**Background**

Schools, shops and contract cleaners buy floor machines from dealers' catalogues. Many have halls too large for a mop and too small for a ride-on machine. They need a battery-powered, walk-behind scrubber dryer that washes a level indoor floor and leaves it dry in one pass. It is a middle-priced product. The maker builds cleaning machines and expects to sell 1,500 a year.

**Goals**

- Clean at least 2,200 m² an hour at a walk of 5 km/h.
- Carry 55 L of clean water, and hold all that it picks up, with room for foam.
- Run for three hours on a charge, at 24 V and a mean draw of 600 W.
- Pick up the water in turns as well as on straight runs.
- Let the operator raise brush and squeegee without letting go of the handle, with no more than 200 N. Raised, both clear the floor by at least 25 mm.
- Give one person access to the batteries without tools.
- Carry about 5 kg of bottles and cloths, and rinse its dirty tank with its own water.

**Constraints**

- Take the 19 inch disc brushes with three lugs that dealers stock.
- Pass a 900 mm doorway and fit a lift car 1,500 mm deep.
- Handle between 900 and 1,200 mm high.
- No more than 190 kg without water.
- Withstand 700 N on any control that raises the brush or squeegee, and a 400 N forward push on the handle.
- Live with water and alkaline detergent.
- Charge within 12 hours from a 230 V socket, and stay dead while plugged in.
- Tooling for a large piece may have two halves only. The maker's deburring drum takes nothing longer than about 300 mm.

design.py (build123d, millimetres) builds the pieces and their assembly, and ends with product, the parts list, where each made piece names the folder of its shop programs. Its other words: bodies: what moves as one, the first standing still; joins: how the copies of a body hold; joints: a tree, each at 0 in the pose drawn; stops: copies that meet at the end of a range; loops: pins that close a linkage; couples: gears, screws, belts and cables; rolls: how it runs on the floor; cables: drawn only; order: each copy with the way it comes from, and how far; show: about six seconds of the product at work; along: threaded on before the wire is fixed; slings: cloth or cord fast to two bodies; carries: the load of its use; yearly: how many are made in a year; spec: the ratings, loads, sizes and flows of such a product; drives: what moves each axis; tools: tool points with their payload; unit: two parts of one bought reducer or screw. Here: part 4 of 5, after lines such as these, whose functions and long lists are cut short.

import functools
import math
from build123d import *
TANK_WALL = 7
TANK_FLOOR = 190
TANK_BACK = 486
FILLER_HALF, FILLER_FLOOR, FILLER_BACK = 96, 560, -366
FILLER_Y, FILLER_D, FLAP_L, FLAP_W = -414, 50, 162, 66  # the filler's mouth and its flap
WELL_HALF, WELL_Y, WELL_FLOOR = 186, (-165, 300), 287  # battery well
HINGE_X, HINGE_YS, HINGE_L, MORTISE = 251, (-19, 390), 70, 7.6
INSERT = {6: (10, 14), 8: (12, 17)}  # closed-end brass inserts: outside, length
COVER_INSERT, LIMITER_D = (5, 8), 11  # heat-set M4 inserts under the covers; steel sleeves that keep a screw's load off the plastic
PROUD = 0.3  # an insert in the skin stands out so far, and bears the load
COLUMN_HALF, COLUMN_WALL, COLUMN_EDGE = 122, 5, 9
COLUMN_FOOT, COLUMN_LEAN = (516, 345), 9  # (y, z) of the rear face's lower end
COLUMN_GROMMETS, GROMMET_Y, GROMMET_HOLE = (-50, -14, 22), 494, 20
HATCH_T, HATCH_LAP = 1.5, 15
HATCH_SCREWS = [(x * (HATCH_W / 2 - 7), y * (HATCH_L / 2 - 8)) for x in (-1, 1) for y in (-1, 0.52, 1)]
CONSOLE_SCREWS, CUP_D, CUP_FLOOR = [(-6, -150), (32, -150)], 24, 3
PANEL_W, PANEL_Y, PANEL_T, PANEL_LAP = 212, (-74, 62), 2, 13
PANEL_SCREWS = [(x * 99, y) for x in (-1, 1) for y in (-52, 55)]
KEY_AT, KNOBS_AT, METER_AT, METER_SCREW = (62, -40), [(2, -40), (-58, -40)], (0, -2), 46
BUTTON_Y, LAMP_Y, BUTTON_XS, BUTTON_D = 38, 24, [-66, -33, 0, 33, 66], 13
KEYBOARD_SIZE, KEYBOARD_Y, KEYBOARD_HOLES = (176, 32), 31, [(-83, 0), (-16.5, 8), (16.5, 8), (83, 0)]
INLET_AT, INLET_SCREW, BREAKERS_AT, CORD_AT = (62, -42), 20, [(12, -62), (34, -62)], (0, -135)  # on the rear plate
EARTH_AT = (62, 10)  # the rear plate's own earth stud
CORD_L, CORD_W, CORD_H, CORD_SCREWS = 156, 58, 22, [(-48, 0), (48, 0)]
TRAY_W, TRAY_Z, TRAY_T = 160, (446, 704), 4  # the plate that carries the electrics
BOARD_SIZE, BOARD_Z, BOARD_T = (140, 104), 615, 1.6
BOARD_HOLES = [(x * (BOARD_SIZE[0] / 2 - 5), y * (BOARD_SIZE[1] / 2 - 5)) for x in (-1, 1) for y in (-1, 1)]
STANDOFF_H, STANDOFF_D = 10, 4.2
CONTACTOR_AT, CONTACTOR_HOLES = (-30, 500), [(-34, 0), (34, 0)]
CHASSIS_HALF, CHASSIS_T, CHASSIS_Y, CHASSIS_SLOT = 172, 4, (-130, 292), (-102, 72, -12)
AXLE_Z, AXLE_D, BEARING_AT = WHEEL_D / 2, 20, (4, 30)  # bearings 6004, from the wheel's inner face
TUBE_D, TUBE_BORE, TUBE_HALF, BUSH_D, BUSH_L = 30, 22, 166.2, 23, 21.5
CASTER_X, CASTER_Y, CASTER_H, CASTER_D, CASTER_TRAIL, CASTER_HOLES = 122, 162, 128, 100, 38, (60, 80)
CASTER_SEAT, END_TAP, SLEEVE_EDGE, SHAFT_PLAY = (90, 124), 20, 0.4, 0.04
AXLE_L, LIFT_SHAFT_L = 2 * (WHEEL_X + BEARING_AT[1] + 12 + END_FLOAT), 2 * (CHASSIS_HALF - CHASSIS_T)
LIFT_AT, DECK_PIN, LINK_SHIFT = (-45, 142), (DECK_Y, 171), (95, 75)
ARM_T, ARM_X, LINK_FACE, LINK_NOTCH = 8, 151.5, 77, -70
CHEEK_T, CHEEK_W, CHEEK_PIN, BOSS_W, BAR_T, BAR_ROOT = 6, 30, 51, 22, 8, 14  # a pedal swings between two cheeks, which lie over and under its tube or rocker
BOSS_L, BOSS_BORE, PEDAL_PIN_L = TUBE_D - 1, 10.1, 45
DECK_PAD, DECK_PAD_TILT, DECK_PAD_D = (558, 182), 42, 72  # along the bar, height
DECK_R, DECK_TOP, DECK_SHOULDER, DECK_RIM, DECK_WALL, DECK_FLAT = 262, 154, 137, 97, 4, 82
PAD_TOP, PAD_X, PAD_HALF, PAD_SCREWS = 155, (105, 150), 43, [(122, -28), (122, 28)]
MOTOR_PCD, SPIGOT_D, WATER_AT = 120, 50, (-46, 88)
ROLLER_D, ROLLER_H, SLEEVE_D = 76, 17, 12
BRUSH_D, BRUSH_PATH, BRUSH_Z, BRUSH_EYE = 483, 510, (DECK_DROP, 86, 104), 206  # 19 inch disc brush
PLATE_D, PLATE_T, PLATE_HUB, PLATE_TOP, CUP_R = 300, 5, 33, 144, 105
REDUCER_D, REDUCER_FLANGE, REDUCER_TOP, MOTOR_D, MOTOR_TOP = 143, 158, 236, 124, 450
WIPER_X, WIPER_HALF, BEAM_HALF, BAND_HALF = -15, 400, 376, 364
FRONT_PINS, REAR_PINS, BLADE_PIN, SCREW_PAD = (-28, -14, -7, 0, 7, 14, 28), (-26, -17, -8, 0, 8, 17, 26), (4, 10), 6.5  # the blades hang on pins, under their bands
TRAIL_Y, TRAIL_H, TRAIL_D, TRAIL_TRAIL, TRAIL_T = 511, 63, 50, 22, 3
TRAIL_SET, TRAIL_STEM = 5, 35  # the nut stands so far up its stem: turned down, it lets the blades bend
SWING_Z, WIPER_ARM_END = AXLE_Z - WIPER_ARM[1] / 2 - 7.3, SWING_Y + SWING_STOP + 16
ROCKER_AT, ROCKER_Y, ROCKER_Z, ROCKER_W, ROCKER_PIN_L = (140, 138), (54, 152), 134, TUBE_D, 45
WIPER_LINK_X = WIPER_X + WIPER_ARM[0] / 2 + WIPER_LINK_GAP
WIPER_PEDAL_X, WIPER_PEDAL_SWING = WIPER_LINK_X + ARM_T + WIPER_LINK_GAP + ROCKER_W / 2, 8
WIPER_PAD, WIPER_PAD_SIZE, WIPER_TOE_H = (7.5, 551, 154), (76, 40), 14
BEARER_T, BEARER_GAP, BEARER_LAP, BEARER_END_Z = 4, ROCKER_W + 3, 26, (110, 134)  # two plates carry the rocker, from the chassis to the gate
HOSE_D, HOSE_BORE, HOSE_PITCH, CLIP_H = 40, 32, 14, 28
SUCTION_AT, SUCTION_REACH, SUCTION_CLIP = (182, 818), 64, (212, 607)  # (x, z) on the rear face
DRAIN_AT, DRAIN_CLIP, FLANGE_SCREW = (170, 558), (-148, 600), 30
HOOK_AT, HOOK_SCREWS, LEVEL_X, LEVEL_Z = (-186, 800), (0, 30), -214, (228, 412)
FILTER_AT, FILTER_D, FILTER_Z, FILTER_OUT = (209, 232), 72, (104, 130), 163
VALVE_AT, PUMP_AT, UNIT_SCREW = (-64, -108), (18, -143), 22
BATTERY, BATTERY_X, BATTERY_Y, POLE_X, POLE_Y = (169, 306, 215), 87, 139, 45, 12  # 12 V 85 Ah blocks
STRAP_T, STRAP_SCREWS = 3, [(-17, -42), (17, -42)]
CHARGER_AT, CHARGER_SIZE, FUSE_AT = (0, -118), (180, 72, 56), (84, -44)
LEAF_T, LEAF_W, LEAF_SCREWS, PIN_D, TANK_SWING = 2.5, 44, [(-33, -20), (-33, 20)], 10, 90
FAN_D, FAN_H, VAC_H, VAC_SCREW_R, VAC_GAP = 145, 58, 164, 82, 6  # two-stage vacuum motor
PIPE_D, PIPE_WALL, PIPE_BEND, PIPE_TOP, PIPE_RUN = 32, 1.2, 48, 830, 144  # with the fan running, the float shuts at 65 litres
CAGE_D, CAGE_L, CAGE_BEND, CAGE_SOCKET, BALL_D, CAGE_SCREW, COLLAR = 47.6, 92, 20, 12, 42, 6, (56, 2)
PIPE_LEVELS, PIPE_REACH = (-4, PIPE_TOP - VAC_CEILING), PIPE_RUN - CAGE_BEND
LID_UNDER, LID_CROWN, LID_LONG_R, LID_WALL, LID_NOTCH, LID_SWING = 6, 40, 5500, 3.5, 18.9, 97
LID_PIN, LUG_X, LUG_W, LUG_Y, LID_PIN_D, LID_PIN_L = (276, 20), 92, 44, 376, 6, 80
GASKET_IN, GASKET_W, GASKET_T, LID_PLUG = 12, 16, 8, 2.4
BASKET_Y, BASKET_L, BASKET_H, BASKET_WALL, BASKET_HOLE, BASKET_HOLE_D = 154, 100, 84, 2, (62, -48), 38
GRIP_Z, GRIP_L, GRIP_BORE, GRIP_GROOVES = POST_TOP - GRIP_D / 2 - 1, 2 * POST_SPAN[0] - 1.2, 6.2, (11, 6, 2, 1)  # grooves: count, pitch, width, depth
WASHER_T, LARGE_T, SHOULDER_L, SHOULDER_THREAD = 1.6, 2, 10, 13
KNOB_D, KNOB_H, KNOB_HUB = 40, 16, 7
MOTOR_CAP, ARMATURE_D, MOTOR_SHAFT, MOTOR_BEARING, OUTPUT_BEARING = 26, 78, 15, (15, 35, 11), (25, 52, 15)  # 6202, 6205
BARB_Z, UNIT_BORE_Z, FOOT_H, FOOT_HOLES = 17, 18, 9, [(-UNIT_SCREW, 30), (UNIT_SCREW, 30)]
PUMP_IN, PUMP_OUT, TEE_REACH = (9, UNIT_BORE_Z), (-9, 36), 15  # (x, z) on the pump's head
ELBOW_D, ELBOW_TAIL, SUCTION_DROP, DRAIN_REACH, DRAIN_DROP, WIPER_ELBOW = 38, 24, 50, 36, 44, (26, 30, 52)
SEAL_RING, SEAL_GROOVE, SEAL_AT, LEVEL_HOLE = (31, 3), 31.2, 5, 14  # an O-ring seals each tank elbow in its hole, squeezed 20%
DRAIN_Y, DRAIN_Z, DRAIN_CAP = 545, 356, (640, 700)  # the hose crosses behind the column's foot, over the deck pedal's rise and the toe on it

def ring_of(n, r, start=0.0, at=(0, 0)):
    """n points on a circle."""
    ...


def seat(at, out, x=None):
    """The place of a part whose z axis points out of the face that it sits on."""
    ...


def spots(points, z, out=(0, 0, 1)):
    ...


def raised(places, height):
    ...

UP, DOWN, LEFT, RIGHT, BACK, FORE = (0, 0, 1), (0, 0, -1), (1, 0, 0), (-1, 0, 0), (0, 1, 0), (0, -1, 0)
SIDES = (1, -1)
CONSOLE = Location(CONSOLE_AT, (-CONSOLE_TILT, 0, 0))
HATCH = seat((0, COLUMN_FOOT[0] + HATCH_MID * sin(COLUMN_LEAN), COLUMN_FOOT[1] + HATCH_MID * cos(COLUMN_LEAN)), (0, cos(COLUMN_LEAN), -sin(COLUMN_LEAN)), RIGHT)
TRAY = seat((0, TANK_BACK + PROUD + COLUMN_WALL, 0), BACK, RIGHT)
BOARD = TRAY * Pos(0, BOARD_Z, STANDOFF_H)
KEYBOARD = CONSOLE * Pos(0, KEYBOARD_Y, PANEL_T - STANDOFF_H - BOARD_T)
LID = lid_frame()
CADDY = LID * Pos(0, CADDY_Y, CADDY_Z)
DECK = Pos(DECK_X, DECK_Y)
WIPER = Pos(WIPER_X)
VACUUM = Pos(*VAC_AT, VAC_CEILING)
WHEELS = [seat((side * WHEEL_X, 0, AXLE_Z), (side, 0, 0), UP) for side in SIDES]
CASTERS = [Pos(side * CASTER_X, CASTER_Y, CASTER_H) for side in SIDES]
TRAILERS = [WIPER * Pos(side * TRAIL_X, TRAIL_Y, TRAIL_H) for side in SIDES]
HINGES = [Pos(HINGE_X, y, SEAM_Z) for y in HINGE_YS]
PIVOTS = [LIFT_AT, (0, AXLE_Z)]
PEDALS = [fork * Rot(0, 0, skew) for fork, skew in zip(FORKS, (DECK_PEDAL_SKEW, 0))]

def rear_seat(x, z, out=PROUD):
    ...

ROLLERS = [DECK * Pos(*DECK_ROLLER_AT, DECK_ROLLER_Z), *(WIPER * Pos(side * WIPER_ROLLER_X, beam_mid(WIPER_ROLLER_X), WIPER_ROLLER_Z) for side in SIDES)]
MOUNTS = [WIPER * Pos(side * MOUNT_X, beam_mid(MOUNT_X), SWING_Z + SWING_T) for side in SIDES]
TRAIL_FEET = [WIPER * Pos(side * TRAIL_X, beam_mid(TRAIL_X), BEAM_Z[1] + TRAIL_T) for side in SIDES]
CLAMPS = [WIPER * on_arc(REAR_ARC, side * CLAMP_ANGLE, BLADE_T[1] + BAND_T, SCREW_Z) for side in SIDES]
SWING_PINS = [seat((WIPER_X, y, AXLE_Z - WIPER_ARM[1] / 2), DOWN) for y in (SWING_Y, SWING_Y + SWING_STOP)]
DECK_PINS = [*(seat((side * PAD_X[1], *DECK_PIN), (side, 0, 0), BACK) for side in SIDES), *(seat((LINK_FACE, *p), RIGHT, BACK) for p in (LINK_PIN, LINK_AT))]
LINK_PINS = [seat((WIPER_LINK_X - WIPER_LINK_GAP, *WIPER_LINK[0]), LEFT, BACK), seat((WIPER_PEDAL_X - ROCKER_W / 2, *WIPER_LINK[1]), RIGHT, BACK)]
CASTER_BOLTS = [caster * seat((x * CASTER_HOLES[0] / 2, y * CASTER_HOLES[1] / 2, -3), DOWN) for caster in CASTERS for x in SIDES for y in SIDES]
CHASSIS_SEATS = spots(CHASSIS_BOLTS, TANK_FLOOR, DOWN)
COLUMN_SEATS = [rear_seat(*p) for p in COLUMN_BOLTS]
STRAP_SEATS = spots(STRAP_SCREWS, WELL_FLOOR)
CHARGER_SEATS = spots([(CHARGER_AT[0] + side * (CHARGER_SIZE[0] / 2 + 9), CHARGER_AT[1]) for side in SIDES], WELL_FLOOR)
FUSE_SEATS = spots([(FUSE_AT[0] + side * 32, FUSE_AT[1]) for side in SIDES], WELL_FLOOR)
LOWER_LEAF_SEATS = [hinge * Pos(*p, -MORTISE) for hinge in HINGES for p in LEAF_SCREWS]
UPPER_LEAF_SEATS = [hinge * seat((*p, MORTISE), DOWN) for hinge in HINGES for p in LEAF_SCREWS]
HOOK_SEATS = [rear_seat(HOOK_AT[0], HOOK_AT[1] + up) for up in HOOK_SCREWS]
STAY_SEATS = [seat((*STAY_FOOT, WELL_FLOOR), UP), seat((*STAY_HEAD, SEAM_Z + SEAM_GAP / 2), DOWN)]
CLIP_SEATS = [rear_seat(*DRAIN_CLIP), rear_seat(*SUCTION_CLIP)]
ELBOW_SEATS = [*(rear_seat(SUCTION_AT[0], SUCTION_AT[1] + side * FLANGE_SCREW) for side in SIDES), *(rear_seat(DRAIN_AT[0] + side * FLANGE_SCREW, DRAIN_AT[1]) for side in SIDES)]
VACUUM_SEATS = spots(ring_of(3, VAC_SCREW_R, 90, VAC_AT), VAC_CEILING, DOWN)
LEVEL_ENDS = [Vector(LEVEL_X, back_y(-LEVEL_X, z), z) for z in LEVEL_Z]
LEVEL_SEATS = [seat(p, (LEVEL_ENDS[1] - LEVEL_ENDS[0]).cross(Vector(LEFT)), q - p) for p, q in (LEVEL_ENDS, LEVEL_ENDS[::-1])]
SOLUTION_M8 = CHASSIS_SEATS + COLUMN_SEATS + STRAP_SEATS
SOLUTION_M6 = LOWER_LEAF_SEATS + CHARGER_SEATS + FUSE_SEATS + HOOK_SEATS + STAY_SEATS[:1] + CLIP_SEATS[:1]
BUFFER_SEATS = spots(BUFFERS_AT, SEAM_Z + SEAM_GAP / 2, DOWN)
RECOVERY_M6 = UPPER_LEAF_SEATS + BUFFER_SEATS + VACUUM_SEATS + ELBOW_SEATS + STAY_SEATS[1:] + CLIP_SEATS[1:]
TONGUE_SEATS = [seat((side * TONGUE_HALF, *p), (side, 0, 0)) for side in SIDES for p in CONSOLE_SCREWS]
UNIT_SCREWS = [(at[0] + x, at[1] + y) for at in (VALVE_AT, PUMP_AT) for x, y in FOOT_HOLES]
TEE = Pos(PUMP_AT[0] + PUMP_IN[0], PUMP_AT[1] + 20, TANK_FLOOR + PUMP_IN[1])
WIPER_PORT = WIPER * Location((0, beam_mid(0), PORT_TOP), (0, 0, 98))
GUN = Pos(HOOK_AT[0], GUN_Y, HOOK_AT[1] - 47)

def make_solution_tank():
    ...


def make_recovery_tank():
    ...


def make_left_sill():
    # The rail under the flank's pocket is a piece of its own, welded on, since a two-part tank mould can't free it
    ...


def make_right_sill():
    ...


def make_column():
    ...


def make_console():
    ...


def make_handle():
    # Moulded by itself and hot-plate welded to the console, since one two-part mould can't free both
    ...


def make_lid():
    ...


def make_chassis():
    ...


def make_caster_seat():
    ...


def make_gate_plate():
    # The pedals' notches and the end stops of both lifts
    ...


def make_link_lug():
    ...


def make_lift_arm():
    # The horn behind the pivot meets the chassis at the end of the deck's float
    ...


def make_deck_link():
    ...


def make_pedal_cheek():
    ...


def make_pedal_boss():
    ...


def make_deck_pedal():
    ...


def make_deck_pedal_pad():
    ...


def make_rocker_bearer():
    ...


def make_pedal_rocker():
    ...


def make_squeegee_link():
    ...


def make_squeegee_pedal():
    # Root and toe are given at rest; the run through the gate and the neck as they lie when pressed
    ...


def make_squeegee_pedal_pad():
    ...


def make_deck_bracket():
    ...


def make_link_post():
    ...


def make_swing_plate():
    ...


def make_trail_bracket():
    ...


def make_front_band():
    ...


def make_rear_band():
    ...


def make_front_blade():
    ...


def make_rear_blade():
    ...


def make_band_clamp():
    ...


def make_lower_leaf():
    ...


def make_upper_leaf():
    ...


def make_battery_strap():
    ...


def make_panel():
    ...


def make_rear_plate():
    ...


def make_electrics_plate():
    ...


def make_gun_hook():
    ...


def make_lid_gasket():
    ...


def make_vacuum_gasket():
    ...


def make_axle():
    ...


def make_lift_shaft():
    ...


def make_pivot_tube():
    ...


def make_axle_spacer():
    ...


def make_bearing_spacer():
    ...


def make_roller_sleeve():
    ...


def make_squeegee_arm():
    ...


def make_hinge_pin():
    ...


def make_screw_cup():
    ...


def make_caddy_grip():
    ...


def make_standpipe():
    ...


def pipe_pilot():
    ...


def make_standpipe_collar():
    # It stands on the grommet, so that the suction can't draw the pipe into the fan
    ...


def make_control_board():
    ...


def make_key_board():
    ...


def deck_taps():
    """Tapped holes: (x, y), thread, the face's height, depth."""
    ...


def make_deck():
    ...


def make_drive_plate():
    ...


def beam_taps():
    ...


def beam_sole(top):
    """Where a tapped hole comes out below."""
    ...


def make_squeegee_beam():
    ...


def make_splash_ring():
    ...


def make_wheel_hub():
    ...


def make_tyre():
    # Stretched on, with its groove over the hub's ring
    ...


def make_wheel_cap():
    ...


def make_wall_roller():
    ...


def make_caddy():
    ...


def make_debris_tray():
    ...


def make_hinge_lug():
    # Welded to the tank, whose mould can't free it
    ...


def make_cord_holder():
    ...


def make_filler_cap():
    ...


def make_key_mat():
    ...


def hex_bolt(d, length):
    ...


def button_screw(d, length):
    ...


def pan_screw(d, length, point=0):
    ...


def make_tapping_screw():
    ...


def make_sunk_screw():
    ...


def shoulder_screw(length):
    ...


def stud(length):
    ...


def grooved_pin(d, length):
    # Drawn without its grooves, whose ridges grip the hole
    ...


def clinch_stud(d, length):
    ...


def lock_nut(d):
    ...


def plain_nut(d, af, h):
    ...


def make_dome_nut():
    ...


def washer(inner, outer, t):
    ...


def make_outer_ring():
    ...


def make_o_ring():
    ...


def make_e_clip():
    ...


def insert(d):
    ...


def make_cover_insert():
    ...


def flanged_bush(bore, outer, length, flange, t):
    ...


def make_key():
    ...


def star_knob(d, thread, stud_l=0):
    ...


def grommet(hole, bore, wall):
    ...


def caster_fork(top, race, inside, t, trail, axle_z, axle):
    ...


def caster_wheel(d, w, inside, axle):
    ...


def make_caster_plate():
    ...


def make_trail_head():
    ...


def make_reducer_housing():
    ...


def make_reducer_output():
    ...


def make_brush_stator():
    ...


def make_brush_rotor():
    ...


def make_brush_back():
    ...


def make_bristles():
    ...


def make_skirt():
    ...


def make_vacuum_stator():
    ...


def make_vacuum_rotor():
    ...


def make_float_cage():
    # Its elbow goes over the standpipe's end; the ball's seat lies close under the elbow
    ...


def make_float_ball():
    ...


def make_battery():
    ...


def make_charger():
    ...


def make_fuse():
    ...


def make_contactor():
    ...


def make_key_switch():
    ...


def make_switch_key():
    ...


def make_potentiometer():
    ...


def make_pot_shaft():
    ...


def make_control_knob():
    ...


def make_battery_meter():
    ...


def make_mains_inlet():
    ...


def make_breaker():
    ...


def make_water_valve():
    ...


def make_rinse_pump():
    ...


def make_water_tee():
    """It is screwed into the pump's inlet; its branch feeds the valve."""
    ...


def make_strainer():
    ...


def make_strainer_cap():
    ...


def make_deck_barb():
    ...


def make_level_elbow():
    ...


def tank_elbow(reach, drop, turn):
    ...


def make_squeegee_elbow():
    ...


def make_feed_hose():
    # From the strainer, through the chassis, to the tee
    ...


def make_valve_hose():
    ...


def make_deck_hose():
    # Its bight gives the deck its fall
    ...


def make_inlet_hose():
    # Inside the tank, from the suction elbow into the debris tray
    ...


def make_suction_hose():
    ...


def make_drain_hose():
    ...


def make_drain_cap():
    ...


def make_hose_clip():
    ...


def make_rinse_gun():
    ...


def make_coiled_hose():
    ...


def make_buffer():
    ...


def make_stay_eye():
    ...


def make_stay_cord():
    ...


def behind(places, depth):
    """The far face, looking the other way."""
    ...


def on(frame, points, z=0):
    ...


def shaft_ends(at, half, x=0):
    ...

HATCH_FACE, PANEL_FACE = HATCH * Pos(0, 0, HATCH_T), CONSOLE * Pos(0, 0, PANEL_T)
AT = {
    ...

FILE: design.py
    "Star knob": [*MOUNTS, *TRAIL_FEET, *raised(TRAILERS, TRAIL_SET + 6.8 + TRAIL_T)],
    "Knob stud": [*raised(MOUNTS, KNOB_H + 5), *raised(TRAIL_FEET, KNOB_H + 5)],
    "Roller stud": raised(ROLLERS, ROLLER_H + 11),
    "Roller washer": raised(ROLLERS, ROLLER_H + 1),
    "Unit screw": spots(UNIT_SCREWS, TANK_FLOOR - CHASSIS_T, DOWN),
    "Tank insert M8": SOLUTION_M8,
    "Tank insert M6": SOLUTION_M6,
    "Recovery insert": RECOVERY_M6,
    "Chassis washer": raised(CHASSIS_SEATS, CHASSIS_T),
    "Column bolt": raised(COLUMN_SEATS, COLUMN_WALL + TRAY_T),
    "Column grommet": spots([(x, GROMMET_Y) for x in COLUMN_GROMMETS], COLUMN_FOOT[1], DOWN),
    "Board standoff": on(TRAY * Pos(0, BOARD_Z), BOARD_HOLES),
    "Board screw": on(BOARD, BOARD_HOLES, BOARD_T),
    "Contactor stud": on(TRAY * Pos(*CONTACTOR_AT), CONTACTOR_HOLES),
    "Plate insert": on(HATCH, HATCH_SCREWS),
    "Plate screw": on(HATCH_FACE, HATCH_SCREWS),
    "Cord holder screw": behind(on(HATCH * Pos(*CORD_AT), CORD_SCREWS), 0),
    "Breaker": on(HATCH, BREAKERS_AT),
    "Inlet screw": on(HATCH_FACE * Pos(*INLET_AT), ring_of(2, INLET_SCREW, 90), 3),
    "Screw cup": [CONSOLE * place for place in TONGUE_SEATS],
    "Panel insert": on(CONSOLE, PANEL_SCREWS),
    "Panel screw": on(PANEL_FACE, PANEL_SCREWS),
    "Panel standoff": behind(on(PANEL_FACE * Pos(0, KEYBOARD_Y), KEYBOARD_HOLES), 0),
    "Key board screw": behind(on(KEYBOARD, KEYBOARD_HOLES), 0),
    "Potentiometer": on(CONSOLE, KNOBS_AT),
    "Meter screw": on(PANEL_FACE * Pos(*METER_AT), ring_of(2, METER_SCREW), 2),
    "Battery": spots([(side * BATTERY_X, BATTERY_Y) for side in SIDES], WELL_FLOOR),
    "Strap bolt": raised(STRAP_SEATS, STRAP_T),
    "Well screw": raised(CHARGER_SEATS + FUSE_SEATS, 3),

    "Leaf screw": raised(LOWER_LEAF_SEATS + UPPER_LEAF_SEATS, LEAF_T),
    "Hinge pin": [hinge * seat((0, 0, 0), FORE) for hinge in HINGES],
    "Stay eye": [seat(place.position, place.z_axis.direction, BACK) for place in STAY_SEATS],
    "Hook screw": raised(HOOK_SEATS, 2),
    "Clip screw": raised(CLIP_SEATS, 3),
    "Elbow seal": [rear_seat(*at, PROUD - SEAL_AT) for at in (SUCTION_AT, DRAIN_AT)],
    "Elbow screw": raised(ELBOW_SEATS, 4),
    "Vacuum screw": raised(VACUUM_SEATS, 16),
    "Buffer": BUFFER_SEATS,
    "Lid pin": [LID * place for place in shaft_ends(LID_PIN, LUG_X + LID_PIN_L / 2)],
    "Hinge lug": on(LID, [(side * LUG_X, 0) for side in SIDES]),
}
AT |= {
    "Lift shaft bolt": raised(AT["Lift shaft washer"], WASHER_T), "Pedal nut": behind(AT["Pedal pin"], 0), "Axle bolt": raised(AT["Axle washer"], LARGE_T),
    "Brush bolt": raised(AT["Brush washer"], LARGE_T), "Spare bolt": raised(AT["Spare washer"], 2.5), "Dome nut": raised(AT["Roller washer"], WASHER_T), "Chassis bolt": raised(AT["Chassis washer"], WASHER_T),
    "Breaker nut": raised(AT["Breaker"], HATCH_T), "Console screw": raised(AT["Screw cup"], CUP_FLOOR),
    "Contactor nut": raised(AT["Contactor stud"], TRAY_T + 3), "Inlet nut": behind(AT["Inlet screw"], 3 + HATCH_T), "Meter nut": behind(AT["Meter screw"], 2 + PANEL_T),
    "Hinge clip": raised(AT["Hinge pin"], -HINGE_L / 2 - 1.15), "Rocker pin": behind(AT["Rocker nut"], 0),
}
CAGE = VACUUM * Pos(0, -PIPE_RUN, PIPE_LEVELS[1])
EARTH = HATCH_FACE * Location(EARTH_AT, (180, 0, 0))
KEY_SWITCH = PANEL_FACE * Pos(*KEY_AT)
GRIP = CADDY * seat((0, 0, GRIP_Z), BACK)

if __name__ == "__main__":
    pivot_tube, cheek, pedal_boss, lift_arm, small_bush = make_pivot_tube(), make_pedal_cheek(), make_pedal_boss(), make_lift_arm(), flanged_bush(10, 12, 7, 18, 1)
    hub, tyre, cap, roller = make_wheel_hub(), make_tyre(), make_wheel_cap(), make_wall_roller()
    insert_m6, insert_m8, nut_m8, knob, tapping_screw = insert(6), insert(8), lock_nut(8), star_knob(KNOB_D, 8), make_tapping_screw()
    washer_m8, large_washer, standoff, cover_insert = washer(8.4, 16, WASHER_T), washer(8.4, 24, LARGE_T), washer(3, STANDOFF_D, STANDOFF_H), make_cover_insert()
    assembly = Compound(children=[
        Pos() * make_chassis(),  # Chassis-1
        *[place * make_caster_seat() for place in CASTERS],  # Caster seat
        Pos() * make_gate_plate(),  # Gate plate-1
        Pos() * make_link_lug(),  # Link lug-1
        *[seat((0, *at), LEFT) * pivot_tube for at in PIVOTS],  # Pivot tube
        *[Pos(x) * lift_arm for x in (ARM_X, -ARM_X - ARM_T)],  # Lift arm
        *[place * cheek for place in AT["Pedal cheek"]],  # Pedal cheek
        *[place * flanged_bush(AXLE_D, BUSH_D, BUSH_L, 30, 1.5) for place in AT["Pivot bush"]],  # Pivot bush
        seat((0, *LIFT_AT), LEFT) * make_lift_shaft(),  # Lift shaft-1
        *[place * washer_m8 for place in AT["Lift shaft washer"]],  # Lift shaft washer
        *[place * hex_bolt(8, 20) for place in AT["Lift shaft bolt"]],  # Lift shaft bolt
        *[place * pedal_boss for place in PEDALS],  # Pedal boss
        PEDALS[0] * make_deck_pedal(),  # Deck pedal-1
        PEDALS[0] * Location((0, DECK_PAD[0], DECK_PAD[1] - LIFT_AT[1]), (-DECK_PAD_TILT, 0, 0)) * make_deck_pedal_pad(),  # Deck pedal pad-1
        Pos(WIPER_PEDAL_X) * make_squeegee_pedal(),  # Squeegee pedal-1
        Pos(*WIPER_PAD) * make_squeegee_pedal_pad(),  # Squeegee pedal pad-1
        *[place * washer(10.5, 20, PEDAL_PIN_L - TUBE_D - 2 * CHEEK_T) for place in AT["Pedal washer"]],  # Pedal washer
        *[place * shoulder_screw(PEDAL_PIN_L) for place in AT["Pedal pin"]],  # Pedal pin
        *[place * nut_m8 for place in AT["Pedal nut"]],  # Pedal nut
        *[Pos(WIPER_PEDAL_X + x) * make_rocker_bearer() for x in (BEARER_GAP / 2, -BEARER_GAP / 2 - BEARER_T)],  # Rocker bearer
        Pos(WIPER_PEDAL_X) * make_pedal_rocker(),  # Pedal rocker-1
        *[place * small_bush for place in AT["Rocker bush"]],  # Rocker bush
        *[place * washer(10.5, 20, 2) for place in AT["Rocker washer"]],  # Rocker washer
        *[place * shoulder_screw(ROCKER_PIN_L) for place in AT["Rocker pin"]],  # Rocker pin
        *[place * nut_m8 for place in AT["Rocker nut"]],  # Rocker nut
        Pos(WIPER_LINK_X) * make_squeegee_link(),  # Squeegee link-1
        *[place * small_bush for place in AT["Link bush"]],  # Link bush
        *[place * shoulder_screw(SHOULDER_L) for place in LINK_PINS],  # Link pin
        seat((0, 0, AXLE_Z), LEFT) * make_axle(),  # Axle-1
        *[place * make_axle_spacer() for place in AT["Axle spacer"]],  # Axle spacer
        *[place * hub for place in WHEELS],  # Wheel hub
        *[place * tyre for place in WHEELS],  # Tyre
        *[place * cap for place in WHEELS],  # Wheel cap
        *[place * washer(AXLE_D, 27, 12) for place in AT["Wheel bearing"]],  # Bearing inner ring
        *[place * make_outer_ring() for place in AT["Wheel bearing"]],  # Bearing outer ring
        *[place * make_bearing_spacer() for place in raised(WHEELS, BEARING_AT[0] + 12)],  # Bearing spacer
        *[place * large_washer for place in AT["Axle washer"]],  # Axle washer
        *[place * hex_bolt(8, 20) for place in AT["Axle bolt"]],  # Axle bolt
        *[place * make_caster_plate() for place in CASTERS],  # Caster plate
        *[place * caster_fork(-13, 64, 44, 2.5, CASTER_TRAIL, CASTER_D / 2 - CASTER_H, 10) for place in CASTERS],  # Caster fork
        *[place * Pos(0, CASTER_TRAIL, CASTER_D / 2 - CASTER_H) * caster_wheel(CASTER_D, 32, 44, 10) for place in CASTERS],  # Caster wheel
        *[place * hex_bolt(8, 20) for place in CASTER_BOLTS],  # Caster bolt
        *[place * nut_m8 for place in AT["Caster nut"]],  # Caster nut
        DECK * make_deck(),  # Deck-1
        DECK * make_splash_ring(),  # Splash ring-1
        DECK * make_skirt(),  # Bristle skirt-1
        *[place * make_deck_bracket() for place in AT["Deck bracket"]],  # Deck bracket
        Pos() * make_link_post(),  # Link post-1
        *[place * hex_bolt(8, 16) for place in AT["Bracket bolt"]],  # Bracket bolt
        *[place * washer(13, 24, 2.5) for place in AT["Spare washer"]],  # Spare washer
        *[place * hex_bolt(12, 20) for place in AT["Spare bolt"]],  # Spare bolt
        DECK * Pos(*WATER_AT, PAD_TOP) * make_deck_barb(),  # Deck water elbow-1
        DECK * make_reducer_housing(),  # Reducer housing-1
        DECK * make_reducer_output(),  # Reducer output-1
        *[DECK * Pos(0, 0, DECK_TOP + z) * washer(*OUTPUT_BEARING) for z in (4, 29)],  # Output bearing
        DECK * Pos(0, 0, DECK_TOP - 3.5) * washer(OUTPUT_BEARING[0] - 1.4, 40.3, 7),  # Output seal-1
        DECK * make_brush_stator(),  # Brush motor stator-1
        DECK * make_brush_rotor(),  # Brush motor rotor-1
        *[DECK * Pos(0, 0, z) * washer(*MOTOR_BEARING) for z in (REDUCER_TOP + 3, MOTOR_TOP - 16)],  # Rotor bearing
        *[place * hex_bolt(8, 20) for place in AT["Motor bolt"]],  # Motor bolt
        DECK * Pos(0, 0, (BRUSH_Z[2] + 0.5 + PLATE_TOP) / 2) * make_key(),  # Drive key-1
        DECK * make_drive_plate(),  # Drive plate-1
        *[place * large_washer for place in AT["Brush washer"]],  # Brush washer
        *[place * hex_bolt(8, 20) for place in AT["Brush bolt"]],  # Brush bolt
        DECK * make_brush_back(),  # Brush back-1
        DECK * make_bristles(),  # Brush bristles-1
        Pos(LINK_FACE - 1.5 - ARM_T) * make_deck_link(),  # Deck link-1
        *[place * small_bush for place in AT["Deck bush"]],  # Deck bush
        *[place * shoulder_screw(SHOULDER_L) for place in DECK_PINS],  # Deck pin
        *[place * nut_m8 for place in AT["Deck nut"]],  # Deck nut
        *[place * make_roller_sleeve() for place in ROLLERS],  # Roller sleeve
        *[place * roller for place in raised(ROLLERS, 0.3)],  # Wall roller
        *[place * stud(40) for place in AT["Roller stud"]],  # Roller stud
        *[place * washer_m8 for place in AT["Roller washer"]],  # Roller washer
        *[place * make_dome_nut() for place in AT["Dome nut"]],  # Dome nut
        Pos(WIPER_X, 0, AXLE_Z) * make_squeegee_arm(),  # Squeegee arm-1
        Pos(WIPER_X, 0, SWING_Z) * make_swing_plate(),  # Swing plate-1
        *[place * shoulder_screw(SHOULDER_L) for place in SWING_PINS],  # Swing pin
        *[place * washer(10.5, 20, 2) for place in AT["Swing washer"]],  # Swing washer
        *[place * washer(10.5, 30, 2.5) for place in AT["Swing plate washer"]],  # Swing plate washer
        WIPER * make_squeegee_beam(),  # Squeegee beam-1
        WIPER * make_front_blade(),  # Front blade-1
        WIPER * make_rear_blade(),  # Rear blade-1
        *[place * grooved_pin(*BLADE_PIN) for place in AT["Blade pin"]],  # Blade pin
        WIPER * make_front_band(),  # Front band-1
        WIPER * make_rear_band(),  # Rear band-1
        *[place * button_screw(5, 12) for place in AT["Band screw"]],  # Band screw
        *[place * make_band_clamp() for place in CLAMPS],  # Band clamp
        *[place * star_knob(32, 6, 25) for place in AT["Band knob"]],  # Band knob
        *[place * make_trail_bracket() for place in TRAIL_FEET],  # Trail bracket
        *[place * stud(40) for place in AT["Knob stud"]],  # Knob stud
        *[place * knob for place in AT["Star knob"]],  # Star knob
        *[place * make_trail_head() for place in TRAILERS],  # Trail caster head
        *[place * plain_nut(8, 13, 6.8) for place in raised(TRAILERS, TRAIL_SET)],  # Trail nut
        *[place * caster_fork(-7.2, 34, 22, 2, TRAIL_TRAIL, TRAIL_D / 2 - TRAIL_H, 6) for place in TRAILERS],  # Trail caster fork
        *[place * Pos(0, TRAIL_TRAIL, TRAIL_D / 2 - TRAIL_H) * caster_wheel(TRAIL_D, 18, 22, 6) for place in TRAILERS],  # Trail caster wheel
        WIPER_PORT * make_squeegee_elbow(),  # Squeegee elbow-1
        Pos(*VALVE_AT, TANK_FLOOR) * make_water_valve(),  # Water valve-1
        Pos(*PUMP_AT, TANK_FLOOR) * make_rinse_pump(),  # Rinse pump-1
        TEE * make_water_tee(),  # Water tee-1
        *[place * button_screw(5, 12) for place in AT["Unit screw"]],  # Unit screw
        Pos() * make_solution_tank(),  # Solution tank-1
        Pos() * make_left_sill(),  # Left sill-1
        Pos() * make_right_sill(),  # Right sill-1
        *[place * insert_m8 for place in AT["Tank insert M8"]],  # Tank insert M8
        *[place * insert_m6 for place in AT["Tank insert M6"]],  # Tank insert M6
        *[place * washer_m8 for place in AT["Chassis washer"]],  # Chassis washer
        *[place * hex_bolt(8, 20) for place in AT["Chassis bolt"]],  # Chassis bolt
        Pos(*FILTER_AT) * make_strainer(),  # Strainer body-1
        Pos(*FILTER_AT) * make_strainer_cap(),  # Strainer cap-1
        *[place * grommet(LEVEL_HOLE, 9.2, TANK_WALL) for place in LEVEL_SEATS],  # Level grommet
        *[place * make_level_elbow() for place in LEVEL_SEATS],  # Level elbow
        LEVEL_SEATS[0] * seat((10, 0, 11), LEFT) * washer(7, 10, (LEVEL_ENDS[1] - LEVEL_ENDS[0]).length - 20),  # Level tube-1
        Pos(0, FILLER_Y, FILLER_FLOOR) * make_filler_cap(),  # Filler cap-1
        *[place * make_battery() for place in AT["Battery"]],  # Battery
        Pos(0, 0, WELL_FLOOR) * make_battery_strap(),  # Battery strap-1
        *[place * hex_bolt(8, 16) for place in AT["Strap bolt"]],  # Strap bolt
        Pos(*CHARGER_AT, WELL_FLOOR) * make_charger(),  # Charger-1
        Pos(*FUSE_AT, WELL_FLOOR) * make_fuse(),  # Main fuse-1
        *[place * button_screw(6, 12) for place in AT["Well screw"]],  # Well screw
        Pos() * make_column(),  # Column-1
        *[place * grommet(GROMMET_HOLE, 16, COLUMN_WALL) for place in AT["Column grommet"]],  # Column grommet
        *[place * washer(8.4, LIMITER_D, COLUMN_WALL) for place in COLUMN_SEATS],  # Column sleeve
        *[place * cover_insert for place in AT["Plate insert"]],  # Plate insert
        TRAY * make_electrics_plate(),  # Electrics plate-1
        *[place * hex_bolt(8, 20) for place in AT["Column bolt"]],  # Column bolt
        *[place * standoff for place in AT["Board standoff"]],  # Board standoff
        BOARD * make_control_board(),  # Control board-1
        *[place * pan_screw(3, 6) for place in AT["Board screw"]],  # Board screw
        TRAY * Pos(*CONTACTOR_AT, TRAY_T) * make_contactor(),  # Contactor-1
        *[place * clinch_stud(5, 15) for place in AT["Contactor stud"]],  # Contactor stud
        *[place * lock_nut(5) for place in AT["Contactor nut"]],  # Contactor nut
        HATCH * make_rear_plate(),  # Rear plate-1
        *[place * pan_screw(4, 8) for place in AT["Plate screw"]],  # Plate screw
        HATCH_FACE * Pos(*CORD_AT) * make_cord_holder(),  # Cord holder-1
        *[place * tapping_screw for place in AT["Cord holder screw"]],  # Cord holder screw
        *[place * make_breaker() for place in AT["Breaker"]],  # Breaker
        *[place * plain_nut(10, 14, 3) for place in AT["Breaker nut"]],  # Breaker nut
        HATCH_FACE * Pos(*INLET_AT) * make_mains_inlet(),  # Mains inlet-1
        *[place * make_sunk_screw() for place in AT["Inlet screw"]],  # Inlet screw
        *[place * lock_nut(3) for place in AT["Inlet nut"]],  # Inlet nut
        EARTH * clinch_stud(4, 10),  # Earth stud-1
        EARTH * Pos(0, 0, HATCH_T) * washer(4.3, 8, 1.2),  # Earth washer-1
        EARTH * Pos(0, 0, HATCH_T + 1.2) * lock_nut(4),  # Earth nut-1
        CONSOLE * make_console(),  # Console-1
        *[place * insert_m8 for place in AT["Screw cup"]],  # Console insert
        *[place * make_screw_cup() for place in AT["Screw cup"]],  # Screw cup
        *[place * washer(8.4, LIMITER_D, CUP_FLOOR) for place in AT["Screw cup"]],  # Cup sleeve
        *[place * button_screw(8, 16) for place in AT["Console screw"]],  # Console screw
        CONSOLE * make_handle(),  # Handle-1
        *[place * cover_insert for place in AT["Panel insert"]],  # Panel insert
        CONSOLE * make_panel(),  # Panel-1
        *[place * pan_screw(4, 8) for place in AT["Panel screw"]],  # Panel screw
        *[place * standoff for place in AT["Panel standoff"]],  # Panel standoff
        CONSOLE * Pos(0, BUTTON_Y) * make_key_mat(),  # Key mat-1
        KEYBOARD * make_key_board(),  # Key board-1
        *[place * pan_screw(3, 6) for place in AT["Key board screw"]],  # Key board screw
        KEY_SWITCH * make_key_switch(),  # Key switch head-1
        KEY_SWITCH * Pos(0, 0, -PANEL_T - 5) * washer(22, 28.6, 5),  # Key switch nut-1
        KEY_SWITCH * Rot(0, 0, 45) * make_switch_key(),  # Key switch key-1
        *[place * make_potentiometer() for place in AT["Potentiometer"]],  # Potentiometer
        *[place * make_pot_shaft() for place in AT["Potentiometer"]],  # Potentiometer shaft
        *[place * plain_nut(7, 10, 2.5) for place in raised(AT["Potentiometer"], PANEL_T)],  # Potentiometer nut
        *[place * make_control_knob() for place in raised(AT["Potentiometer"], 6)],  # Control knob
        PANEL_FACE * Pos(*METER_AT) * make_battery_meter(),  # Battery meter-1
        *[place * pan_screw(3, 10) for place in AT["Meter screw"]],  # Meter screw
        *[place * lock_nut(3) for place in AT["Meter nut"]],  # Meter nut
        *[place * make_lower_leaf() for place in HINGES],  # Lower leaf
        *[place * make_upper_leaf() for place in HINGES],  # Upper leaf
        *[place * button_screw(6, 12) for place in AT["Leaf screw"]],  # Leaf screw
        *[place * make_hinge_pin() for place in AT["Hinge pin"]],  # Hinge pin
        *[place * make_e_clip() for place in AT["Hinge clip"]],  # Hinge clip
        Pos() * make_recovery_tank(),  # Recovery tank-1
        *[place * insert_m6 for place in AT["Recovery insert"]],  # Recovery insert
        *[place * make_buffer() for place in AT["Buffer"]],  # Buffer
        Pos() * make_stay_cord(),  # Stay cord-1
        *[place * make_stay_eye() for place in AT["Stay eye"]],  # Stay eye
        VACUUM * Pos(0, 0, GASKET_T - VAC_GAP) * make_vacuum_gasket(),  # Vacuum gasket-1
        VACUUM * make_vacuum_stator(),  # Vacuum motor housing-1
        VACUUM * make_vacuum_rotor(),  # Vacuum motor rotor-1
        *[place * button_screw(6, 25) for place in AT["Vacuum screw"]],  # Vacuum screw
        VACUUM * Pos(0, 0, TANK_WALL) * grommet(40, PIPE_D - 1.4, TANK_WALL),  # Standpipe grommet-1
        VACUUM * make_standpipe(),  # Standpipe-1
        VACUUM * Pos(0, 0, TANK_WALL + 2) * make_standpipe_collar(),  # Standpipe collar-1
        CAGE * make_float_cage(),  # Float cage-1
        VACUUM * pipe_pilot() * Pos(0, 0, 3.1) * pan_screw(4.2, 9.5, 3.4),  # Cage screw-1
        CAGE * Pos(0, 0, 2 - CAGE_L + BALL_D / 2) * make_float_ball(),  # Float ball-1
        LID * Pos(0, BASKET_Y) * make_debris_tray(),  # Debris tray-1
        LID * make_lid(),  # Lid-1
        LID * Pos(0, 0, LID_UNDER - GASKET_T) * make_lid_gasket(),  # Lid gasket-1
        *[place * make_hinge_lug() for place in AT["Hinge lug"]],  # Hinge lug
        *[place * grooved_pin(LID_PIN_D, LID_PIN_L) for place in AT["Lid pin"]],  # Lid pin
        CADDY * make_caddy(),  # Caddy-1
        GRIP * make_caddy_grip(),  # Caddy grip-1
        GRIP * Pos(0, 0, 60) * grooved_pin(6, 120),  # Grip pin-1
        rear_seat(*SUCTION_AT) * tank_elbow(SUCTION_REACH, SUCTION_DROP, 0),  # Suction elbow-1
        rear_seat(*DRAIN_AT) * tank_elbow(DRAIN_REACH, DRAIN_DROP, 90),  # Drain elbow-1
        *[place * make_o_ring() for place in AT["Elbow seal"]],  # Elbow seal
        *[place * button_screw(6, 16) for place in AT["Elbow screw"]],  # Elbow screw
        *[place * make_hose_clip() for place in CLIP_SEATS],  # Hose clip
        *[place * button_screw(6, 12) for place in AT["Clip screw"]],  # Clip screw
        Pos() * make_feed_hose(),  # Feed hose-1
        Pos() * make_valve_hose(),  # Valve hose-1
        Pos() * make_deck_hose(),  # Deck hose-1
        Pos() * make_inlet_hose(),  # Inlet hose-1
        Pos() * make_suction_hose(),  # Suction hose-1
        Pos() * make_drain_hose(),  # Drain hose-1
        Pos(DRAIN_CLIP[0], TANK_BACK + PROUD + CLIP_H, DRAIN_CAP[0]) * make_drain_cap(),  # Drain cap-1
        rear_seat(*HOOK_AT) * make_gun_hook(),  # Gun hook-1
        *[place * button_screw(6, 12) for place in AT["Hook screw"]],  # Hook screw
        GUN * make_rinse_gun(),  # Rinse gun-1
        Pos() * make_coiled_hose(),  # Coiled hose-1
    ])


# ---------------------------------------------------------------- the product
def made(material, finish, *names, **more):
    return {name: {"folder": name.lower().replace(" ", "_"), "material": material, "finish": finish, **more} for name in names}


def standard(size, *names):
    return {name: {"bought": size} for name in names}


def unit(sold_as, name, material, finish, grams, *threads, **more):
    """Threads are (male, diameter, pitch, from, to)."""
    listed = {"threads": [dict(zip(("male", "d", "pitch", "from", "to"), t)) for t in threads]} if threads else {}
    return {name: {"bought": sold_as, "material": material, "finish": finish, "grams": grams, **listed, **more}}


def tapped(d, pitch, z0, z1, at=(0, 0), male=False):
    return (male, d, pitch, [*at, z0], [*at, z1])


def planned(*threads):
    return {"threads": [dict(zip(("male", "d", "pitch", "from", "to"), t)) for t in threads]}


def copies(name, *numbers):
    return [f"{name}-{k}" for k in numbers or range(1, len(AT[name]) + 1)]


def nth(k, *names):
    return [f"{name}-{k}" for name in names]


def xyz(place):
    return [round(v, 3) for v in (place.position if isinstance(place, Location) else Vector(place))]


def axis_of(place):
    return [round(v, 5) for v in place.z_axis.direction]


def put(names, way=UP, travel=40, **more):
    return {"put": [names] if isinstance(names, str) else names, "from": axis_of(way) if isinstance(way, Location) else list(way), "travel": travel, **more}


def fit(name, *numbers, places=None, travel=30, way=1):
    """Puts copies in along their own axes, a step for each direction."""
    places, steps = places or AT[name], {}
    for k in numbers or range(1, len(places) + 1):
        steps.setdefault(tuple(way * v + 0.0 for v in axis_of(places[k - 1])), []).append(f"{name}-{k}")
    return [put(names, direction, travel) for direction, names in steps.items()]


def led(name, *moves):
    return {"put": [name], "path": [xyz(move) for move in moves]}


def bent_in(name):
    return {"put": [name], "in_place": "threaded"}


def group(name, first, *steps):
    return {"group": name, "steps": [{"put": [first] if isinstance(first, str) else first}, *steps]}


def hinge(name, base, at, axis, span=None, **more):
    return {"name": name, "type": "hinge", "on": base, "moves": name, "at": xyz(at), "axis": list(axis), **({"range": list(span)} if span else {}), **more}

DARK, LIGHT, BLACK, FRAME_PAINT = "#55565a plastic", "#c4c4c9 plastic", "black plastic", "#3c3d40 paint"
GEARMOTOR = "DC motor 24 V 550 W with planetary gear 15:1, 180 rpm, shaft 20"
VACUUM_MOTOR = "two-stage vacuum motor 24 V 400 W, 145 mm, 11.5 kPa, with thermal cut-out"
CASTER, TRAILER = "non-marking plate castor 100 x 32, holes 80 x 60, 150 kg", "non-marking stem castor 50 x 18, M8 x 35, 40 kg"
KEY_UNIT, POT = "on-off key switch 24 V 5 A, M22, two tabs", "sealed potentiometer 10k, M7 bush, 6 mm D shaft"
BREAKER, STRAINER, FLOAT, BRUSH = "thermal circuit breaker 30 A, push to reset, M10", "weld-in bowl strainer, HDPE spigot 24, 10 mm hose tail", "float shut-off cage with ball and elbow, for 32 mm pipe", "disc brush 19 inch, three lugs"
SIDE_NAMES = ((1, "left"), (2, "right"))
ROLLER_NAMES = ("deck roller", "left squeegee roller", "right squeegee roller")

PIECES = {
    **made("HDPE", DARK, "Solution tank", "Left sill", "Right sill", "Column", "Console", "Handle"),
    **made("HDPE", LIGHT, "Recovery tank", "Hinge lug"),
    **made("HDPE", "#8a8b8f plastic", "Lid"),
    **made("PP", "#5d5e62 plastic", "Caddy", "Splash ring"),
    **made("PP", "#b4b5b9 plastic", "Wheel hub"),
    **made("TPE", "#85868a plastic", "Wheel cap"),
    **made("PP", BLACK, "Debris tray", "Cord holder"),
    **made("acetal (POM)", BLACK, "Caddy grip", "Screw cup"),
    **made("TPU", BLACK, "Wall roller"),
    **made("rubber NR", "#58595c rubber", "Tyre"),
    **made("rubber NR", "#e0142d rubber", "Front blade", "Rear blade"),
    **made("rubber EPDM", "black rubber", "Filler cap"),
    **made("silicone", "grey rubber", "Key mat"),
    **made("foam", "black rubber", "Lid gasket", "Vacuum gasket"),
    **made("aluminium A380", "#9c9da2 paint", "Deck"),
    **made("aluminium A380", "#77787c paint", "Squeegee beam"),
    **made("aluminium A380", "aluminium", "Drive plate"),
    **made("mild steel S235", FRAME_PAINT, "Chassis", "Caster seat", "Gate plate", "Link lug", "Pivot tube", "Pedal boss", "Deck pedal pad", "Squeegee pedal pad", "Squeegee arm", "Swing plate", "Link post", "Battery strap"),
    **made("structural steel S355", FRAME_PAINT, "Lift arm", "Deck link", "Pedal cheek", "Deck pedal", "Squeegee pedal"),
    **made("mild steel S235", "#9c9da2 paint", "Deck bracket"),
    **made("mild steel S235", "black paint", "Lower leaf", "Upper leaf", "Gun hook"),
    **made("steel DC01", "#49525c paint", "Panel", "Rear plate"),
    **made("aluminium 5052-H32", "aluminium", "Electrics plate"),
    **made("steel C45", "zinc steel", "Axle", "Lift shaft"),
    **made("free-cutting steel 11SMnPb30", "zinc steel", "Roller sleeve"),
    **made("mild steel S235", "zinc steel", "Axle spacer", "Bearing spacer"),
    **made("free-cutting steel 11SMnPb30", "blackened steel", "Hinge pin"),
    **made("stainless steel 304", "stainless steel", "Front band", "Rear band", "Band clamp", "Trail bracket", "Standpipe", "Standpipe collar"),
    **made("FR4", "green", "Control board", "Key board"),
    **made("mild steel S235", FRAME_PAINT, "Rocker bearer", "Pedal rocker"), **made("structural steel S355", FRAME_PAINT, "Squeegee link"),
    **standard("ISO4017 M8x20", "Lift shaft bolt", "Axle bolt", "Caster bolt", "Chassis bolt", "Column bolt"), **standard("ISO4017 M8x20 A2", "Motor bolt", "Brush bolt"),
    **standard("ISO4017 M8x16", "Bracket bolt", "Strap bolt"), **standard("ISO4017 M12x20", "Spare bolt"),
    **standard("ISO7380 M6x12 A2", "Well screw", "Leaf screw", "Clip screw", "Hook screw"), **standard("ISO7380 M6x16 A2", "Elbow screw"), **standard("ISO7380 M6x25 A2", "Vacuum screw"),
    **standard("ISO7380 M5x12 A2", "Band screw", "Unit screw"), **standard("ISO7380 M8x16", "Console screw"),
    **standard("ISO7045 M3x6", "Board screw", "Key board screw"), **standard("ISO7045 M3x10", "Meter screw"), **standard("ISO7045 M4x8", "Plate screw", "Panel screw"), **standard("ISO10642 M3x10", "Inlet screw"),
    **standard("TAPPING 4.2x13", "Cord holder screw"), **standard("TAPPING 4.2x9.5 A2", "Cage screw"), **standard("INSERT M4x8", "Plate insert", "Panel insert"), **standard("ORING 31x3", "Elbow seal"),
    **standard("STUD M5x15", "Contactor stud"), **standard("STUD M4x10", "Earth stud"),
    **standard("ISO7040 M8", "Caster nut", "Deck nut", "Pedal nut", "Rocker nut"), **standard("ISO7040 M5", "Contactor nut"), **standard("ISO10511 M4", "Earth nut"), **standard("ISO10511 M3", "Meter nut", "Inlet nut"),
    **standard("ISO4032 M8 stainless", "Trail nut"), **standard("DIN1587 M8 stainless", "Dome nut"),
    **standard("ISO7089 M8", "Lift shaft washer", "Roller washer", "Chassis washer"), **standard("ISO7089 M10", "Rocker washer"), **standard("ISO7089 M12", "Spare washer"), **standard("NYLON M10", "Swing washer"),
    **standard("ROD M8x40 A2", "Roller stud", "Knob stud"), **standard("DIN6799 7", "Hinge clip"), **standard("STANDOFF M3x10", "Board standoff", "Panel standoff"),
    **standard("BEARING 6004", "Bearing inner ring", "Bearing outer ring"),
    **unit("large washer M8, ISO 7093", "Axle washer", "zinc steel", "zinc steel", 6), **unit("large washer M8, ISO 7093, A2", "Brush washer", "stainless steel", "stainless steel", 6),
    **unit("compression limiter 8.4 x 11 x 5, knurled", "Column sleeve", "zinc steel", "zinc steel", 1.6), **unit("compression limiter 8.4 x 11 x 3, knurled", "Cup sleeve", "zinc steel", "zinc steel", 0.9),
    **unit("serrated lock washer M4, DIN 6798 A", "Earth washer", "zinc steel", "zinc steel", 0.3),
    **unit("large washer M10, ISO 7093", "Swing plate washer", "zinc steel", "zinc steel", 12), **unit("spacer washer M10, 10.5 x 20 x 3", "Pedal washer", "zinc steel", "zinc steel", 5.4),
    **{k: v for name in ("Deck pin", "Swing pin", "Link pin") for k, v in unit("shoulder screw 10 x 10, M8, ISO 7379, 12.9", name, "steel", "blackened steel", 21, tapped(8, 1.25, -2.8, -SHOULDER_THREAD, male=True)).items()},
    **unit("shoulder screw 10 x 45, M8, ISO 7379, 12.9", "Pedal pin", "steel", "blackened steel", 42, tapped(8, 1.25, -2.8, -SHOULDER_THREAD, male=True)),
    **unit("shoulder screw 10 x 45, M8, ISO 7379, 12.9", "Rocker pin", "steel", "blackened steel", 42, tapped(8, 1.25, -2.8, -SHOULDER_THREAD, male=True)),
    **{k: v for name in ("Tank insert M6", "Recovery insert") for k, v in unit("closed-end knurled brass insert M6, 10 x 14", name, "brass", "brass", 6, tapped(6, 1, 0, 1.5 - INSERT[6][1])).items()},
    **{k: v for name in ("Tank insert M8", "Console insert") for k, v in unit("closed-end knurled brass insert M8, 12 x 17", name, "brass", "brass", 10, tapped(8, 1.25, 0, 1.5 - INSERT[8][1])).items()},
    **unit("flanged plain bush 20 x 23 x 21.5, flange 30, plastic", "Pivot bush", "filled pa6 with solid lubricant", "dark grey plastic", 3.7),
    **{k: v for name in ("Deck bush", "Rocker bush", "Link bush") for k, v in unit("flanged plain bush 10 x 12 x 7, flange 18, plastic", name, "filled pa6 with solid lubricant", "dark grey plastic", 0.6).items()},
    **unit("parallel key A 6 x 6 x 28, DIN 6885", "Drive key", "steel", "steel", 7.5),
    **unit("grooved pin 6 x 120, stainless", "Grip pin", "stainless steel", "stainless steel", 27),
    **unit("grooved pin 6 x 80, centre grooves, ISO 8742, stainless", "Lid pin", "stainless steel", "stainless steel", 18),
    **unit("grooved pin 4 x 10, ISO 8740, stainless", "Blade pin", "stainless steel", "stainless steel", 1),
    **unit("five-lobe knob 40, M8 through bush", "Star knob", "pa6, glass-filled", BLACK, 14, tapped(8, 1.25, 0, KNOB_H)),
    **unit("five-lobe knob 32, M6x25 stud", "Band knob", "pa6, glass-filled", BLACK, 14, tapped(6, 1, 0, -25, male=True)),
    **unit("rubber grommet for a 20 mm hole, 20 x 16, 5 mm panel", "Column grommet", "rubber", "black rubber", 2.5),
    **unit("rubber grommet for a 40 mm hole, 40 x 30.6, 7 mm panel", "Standpipe grommet", "rubber EPDM", "black rubber", 9),
    **unit("flat rubber buffer 20 x 4, M6x10 stud", "Buffer", "rubber", "black rubber", 6, tapped(6, 1, 0, -10, male=True)),
    **unit("small eye bolt M6x10, stainless", "Stay eye", "stainless steel", "stainless steel", 12, tapped(6, 1, 0, -10, male=True)),
    **unit(CASTER, "Caster plate", "zinc steel", "zinc steel", 295), **unit(CASTER, "Caster fork", "zinc steel", "zinc steel", 304), **unit(CASTER, "Caster wheel", "rubber", "grey", 198),
    **unit(TRAILER, "Trail caster head", "zinc steel", "zinc steel", 40, tapped(8, 1.25, 0, TRAIL_STEM, male=True)), **unit(TRAILER, "Trail caster fork", "zinc steel", "zinc steel", 60), **unit(TRAILER, "Trail caster wheel", "rubber", "dark grey", 32),
    **unit(GEARMOTOR, "Reducer housing", "aluminium", "aluminium", 3100, *(tapped(8, 1.25, DECK_TOP, DECK_TOP + 20, at) for at in ring_of(4, MOTOR_PCD / 2, 45))),
    **unit(GEARMOTOR, "Reducer output", "steel", "steel", 1850, tapped(8, 1.25, BRUSH_Z[2] + 0.5, BRUSH_Z[2] + 22.5)),
    **unit(GEARMOTOR, "Output bearing", "steel", "steel", 130), **unit(GEARMOTOR, "Output seal", "rubber NBR", "black rubber", 8), **unit(GEARMOTOR, "Rotor bearing", "steel", "steel", 45),
    **unit(GEARMOTOR, "Brush motor stator", "steel", "black paint", 6900), **unit(GEARMOTOR, "Brush motor rotor", "steel", "copper", 4300),
    **unit(BRUSH, "Brush back", "PP", BLACK, 2000), **unit(BRUSH, "Brush bristles", "nylon bristle", BLACK, 900),
    **unit("strip brush 16 mm with a PP back, coiled to 554", "Bristle skirt", "PP", "#2b2b2d plastic", 160),
    **unit(VACUUM_MOTOR, "Vacuum motor housing", "steel", "zinc steel", 1550), **unit(VACUUM_MOTOR, "Vacuum motor rotor", "steel", "aluminium", 650),
    **unit(FLOAT, "Float cage", "PP", BLACK, 31), **unit(FLOAT, "Float ball", "PP", "white plastic", 8),
    **unit("deep-cycle lead-acid battery 12 V 85 Ah, 306 x 169 x 215, M8 poles", "Battery", "PP", BLACK, 27000),
    **unit("on-board battery charger 230 V to 24 V 12 A, with fuse, earth stud and drive interlock contact", "Charger", "aluminium", "aluminium", 1400),
    **unit("fuse block with a bolt-down fuse 63 A and a blade fuse 5 A", "Main fuse", "pa6", BLACK, 60),
    **unit("DC contactor 100 A, 1 NO, 24 V coil with suppressor", "Contactor", "pa6", BLACK, 260),
    **unit(BREAKER, "Breaker", "pa6", BLACK, 22, tapped(10, 1, 0, 8, male=True)), **unit(BREAKER, "Breaker nut", "brass", "nickel", 2, tapped(10, 1, 0, 3)),
    **unit("mains inlet IEC C14 230 V 10 A, upright flange", "Mains inlet", "pa6", BLACK, 12),
    **unit(KEY_UNIT, "Key switch head", "pa6", BLACK, 30, tapped(22, 1.5, -2, -16, male=True)), **unit(KEY_UNIT, "Key switch nut", "pa6", "grey plastic", 2.5, tapped(22, 1.5, 0, 5)),
    **unit(KEY_UNIT, "Key switch key", "zinc alloy", "chrome", 24),
    **unit(POT, "Potentiometer", "zinc steel", "zinc steel", 6.5, tapped(7, 0.75, 1, 7, male=True)), **unit(POT, "Potentiometer shaft", "aluminium", "aluminium", 1.6), **unit(POT, "Potentiometer nut", "brass", "nickel", 0.8, tapped(7, 0.75, 0, 2.5)),
    **unit("pointer knob for shaft 6 mm D, 25 x 22, black", "Control knob", "abs", BLACK, 5),
    **unit("battery meter 24 V, LED bar, panel cut-out 72 x 22", "Battery meter", "abs", "light grey plastic", 35),
    **unit("solenoid water valve 24 V 8 W, closed at rest, 10 mm hose tails", "Water valve", "pa6", BLACK, 160, *(tapped(5, 0.8, 0, FOOT_H, at) for at in FOOT_HOLES)),
    **unit("diaphragm pump 24 V 30 W with pressure switch, inlet M12, 6 mm hose tail", "Rinse pump", "pa6", BLACK, 480, *(tapped(5, 0.8, 0, FOOT_H, at) for at in FOOT_HOLES),
           (False, 12, 1.5, [PUMP_IN[0], 20, PUMP_IN[1]], [PUMP_IN[0], 6, PUMP_IN[1]])),
    **unit("run tee M12 x 1.5 taper, two 10 mm hose tails, brass", "Water tee", "brass", "brass", 48, (True, 12, 1.5, [0, 0, 0], [0, -12, 0])),
    **unit(STRAINER, "Strainer body", "HDPE", "grey plastic", 32), **unit(STRAINER, "Strainer cap", "PP", BLACK, 66),
    **unit("elbow hose barb fitting M12, hose 10 mm, brass", "Deck water elbow", "brass", "brass", 46, tapped(12, 1.75, 0, -12, male=True)),
    **unit("rubber grommet for a 14 mm hole, 14 x 9.2, 7 mm panel", "Level grommet", "rubber EPDM", "black rubber", 1.6),
    **unit("elbow with a barbed 10 mm stem, push-in for 10 mm tube", "Level elbow", "brass", "brass", 22), **unit("clear tube 10 x 7", "Level tube", "PVC", "clear", 9),
    **unit("flanged tank elbow for 32 mm hose, long", "Suction elbow", "PP", "#a9aaae plastic", 75), **unit("flanged tank elbow for 32 mm hose, short", "Drain elbow", "PP", DARK, 60),
    **unit("push-on elbow cuff, 38 mm port to 32 mm hose", "Squeegee elbow", "TPE", "#77787c rubber", 55),
    **unit("ribbed suction hose 32 mm bore", "Suction hose", "TPE", "#303134 rubber", 270), **unit("ribbed drain hose 32 mm bore", "Drain hose", "TPE", "#303134 rubber", 270),
    **{k: v for name, grams in (("Feed hose", 41), ("Valve hose", 6), ("Deck hose", 19)) for k, v in unit("water hose 10 x 14, cut to length", name, "rubber EPDM", "black rubber", grams).items()},
    **unit("smooth suction hose 32 x 36, cut to length", "Inlet hose", "TPE", "black rubber", 68),
    **unit("drain hose cuff with screw cap, 32 mm", "Drain cap", "PP", BLACK, 60), **unit("snap-in pipe clip 40 mm", "Hose clip", "pa6", BLACK, 6),
    **unit("rinse gun, 8 mm hose", "Rinse gun", "aluminium", "chrome", 110), **unit("coiled hose 8 x 5, polyurethane", "Coiled hose", "TPU", "#c8182a plastic", 85),
    **unit("braided polyester cord 4 mm, spliced at both ends", "Stay cord", "polyester cord", "black fabric", 6),
}
for shaft_name, half in (("Axle", AXLE_L / 2), ("Lift shaft", LIFT_SHAFT_L / 2)):
    PIECES[shaft_name] |= planned(*(tapped(8, 1.25, side * half, side * (half - END_TAP)) for side in SIDES))
PIECES["Deck"] |= planned(*(tapped(d, 1.25 if d == 8 else 1.75, top, top - deep, at) for at, d, top, deep in deck_taps()))
PIECES["Squeegee beam"] |= planned(*(tapped(8, 1.25, top, beam_sole(top), at) for at, top in beam_taps()))

BODIES = {
    "frame": ["Chassis-1"],
    "deck lift": [*nth(1, "Pivot tube", "Pedal washer", "Pedal pin", "Pedal nut"), *copies("Pedal cheek", 1, 2), *copies("Lift arm", 1, 2), *copies("Pivot bush", 1, 2), *copies("Deck bush", 1, 2)],
    "deck pedal": nth(1, "Pedal boss", "Deck pedal", "Deck pedal pad"),
    "deck": [*nth(1, "Deck", "Splash ring", "Bristle skirt", "Link post", "Spare washer", "Spare bolt", "Deck water elbow", "Reducer housing", "Output seal", "Brush motor stator", "Roller sleeve", "Roller stud", "Roller washer", "Dome nut"),
             *copies("Deck bracket"), *copies("Bracket bolt"), *copies("Motor bolt"), *copies("Output bearing", 1, 2), *copies("Rotor bearing", 1, 2), *copies("Deck pin", 1, 2, 3), *copies("Deck nut", 1, 2, 3)],
    "deck link": ["Deck link-1", *copies("Deck bush", 3, 4)],
    "brush": nth(1, "Reducer output", "Drive key", "Drive plate", "Brush washer", "Brush bolt", "Brush back", "Brush bristles"),
    "brush rotor": ["Brush motor rotor-1"],
    "squeegee lift": ["Pivot tube-2", "Squeegee arm-1", "Link pin-1", *copies("Pivot bush", 3, 4), *copies("Swing pin", 1, 2), *copies("Swing washer"), *copies("Swing plate washer")],
    "squeegee link": ["Squeegee link-1", *copies("Link bush")],
    "pedal rocker": ["Pedal rocker-1", *nth(2, "Link pin", "Pedal washer", "Pedal pin", "Pedal nut"), *copies("Pedal cheek", 3, 4), *copies("Rocker bush")],
    "squeegee pedal": ["Pedal boss-2", "Squeegee pedal-1", "Squeegee pedal pad-1"],
    "squeegee swing": [*nth(1, "Swing plate", "Squeegee beam", "Front blade", "Rear blade", "Front band", "Rear band", "Squeegee elbow"), *copies("Blade pin"), *copies("Band screw"), *copies("Knob stud"), *copies("Star knob"),
                       *(c for k in (1, 2) for c in nth(k, "Band clamp", "Band knob", "Trail bracket", "Trail caster head", "Trail nut") + nth(k + 1, "Roller sleeve", "Roller stud", "Roller washer", "Dome nut"))],
    **{name: [f"Wall roller-{k}"] for k, name in enumerate(ROLLER_NAMES, 1)},
    **{f"{side} wheel": [*nth(k, "Wheel hub", "Tyre", "Wheel cap"), *copies("Bearing outer ring", 2 * k - 1, 2 * k)] for k, side in SIDE_NAMES},
    **{f"{side} {name}": [f"{piece}-{k}"] for k, side in SIDE_NAMES for name, piece in (("caster", "Caster fork"), ("caster wheel", "Caster wheel"), ("trail caster", "Trail caster fork"), ("trail wheel", "Trail caster wheel"))},
    "recovery tank": [*nth(1, "Recovery tank", "Vacuum gasket", "Vacuum motor housing", "Standpipe grommet", "Standpipe", "Standpipe collar", "Float cage", "Cage screw", "Debris tray", "Suction elbow", "Inlet hose", "Drain elbow"), *nth(2, "Stay eye", "Hose clip", "Clip screw"),
                      *copies("Recovery insert"), *copies("Buffer"), *copies("Upper leaf", 1, 2), *copies("Leaf screw", 5, 6, 7, 8), *copies("Vacuum screw"), *copies("Hinge lug"), *copies("Lid pin"), *copies("Elbow seal"), *copies("Elbow screw")],
    "vacuum fan": ["Vacuum motor rotor-1"],
    "float": ["Float ball-1"],
    "lid": ["Lid-1", "Lid gasket-1"],
    "caddy": nth(1, "Caddy", "Caddy grip", "Grip pin"),
    "key": ["Key switch key-1"],
    "water knob": nth(1, "Potentiometer shaft", "Control knob"),
    "speed knob": nth(2, "Potentiometer shaft", "Control knob"),
}
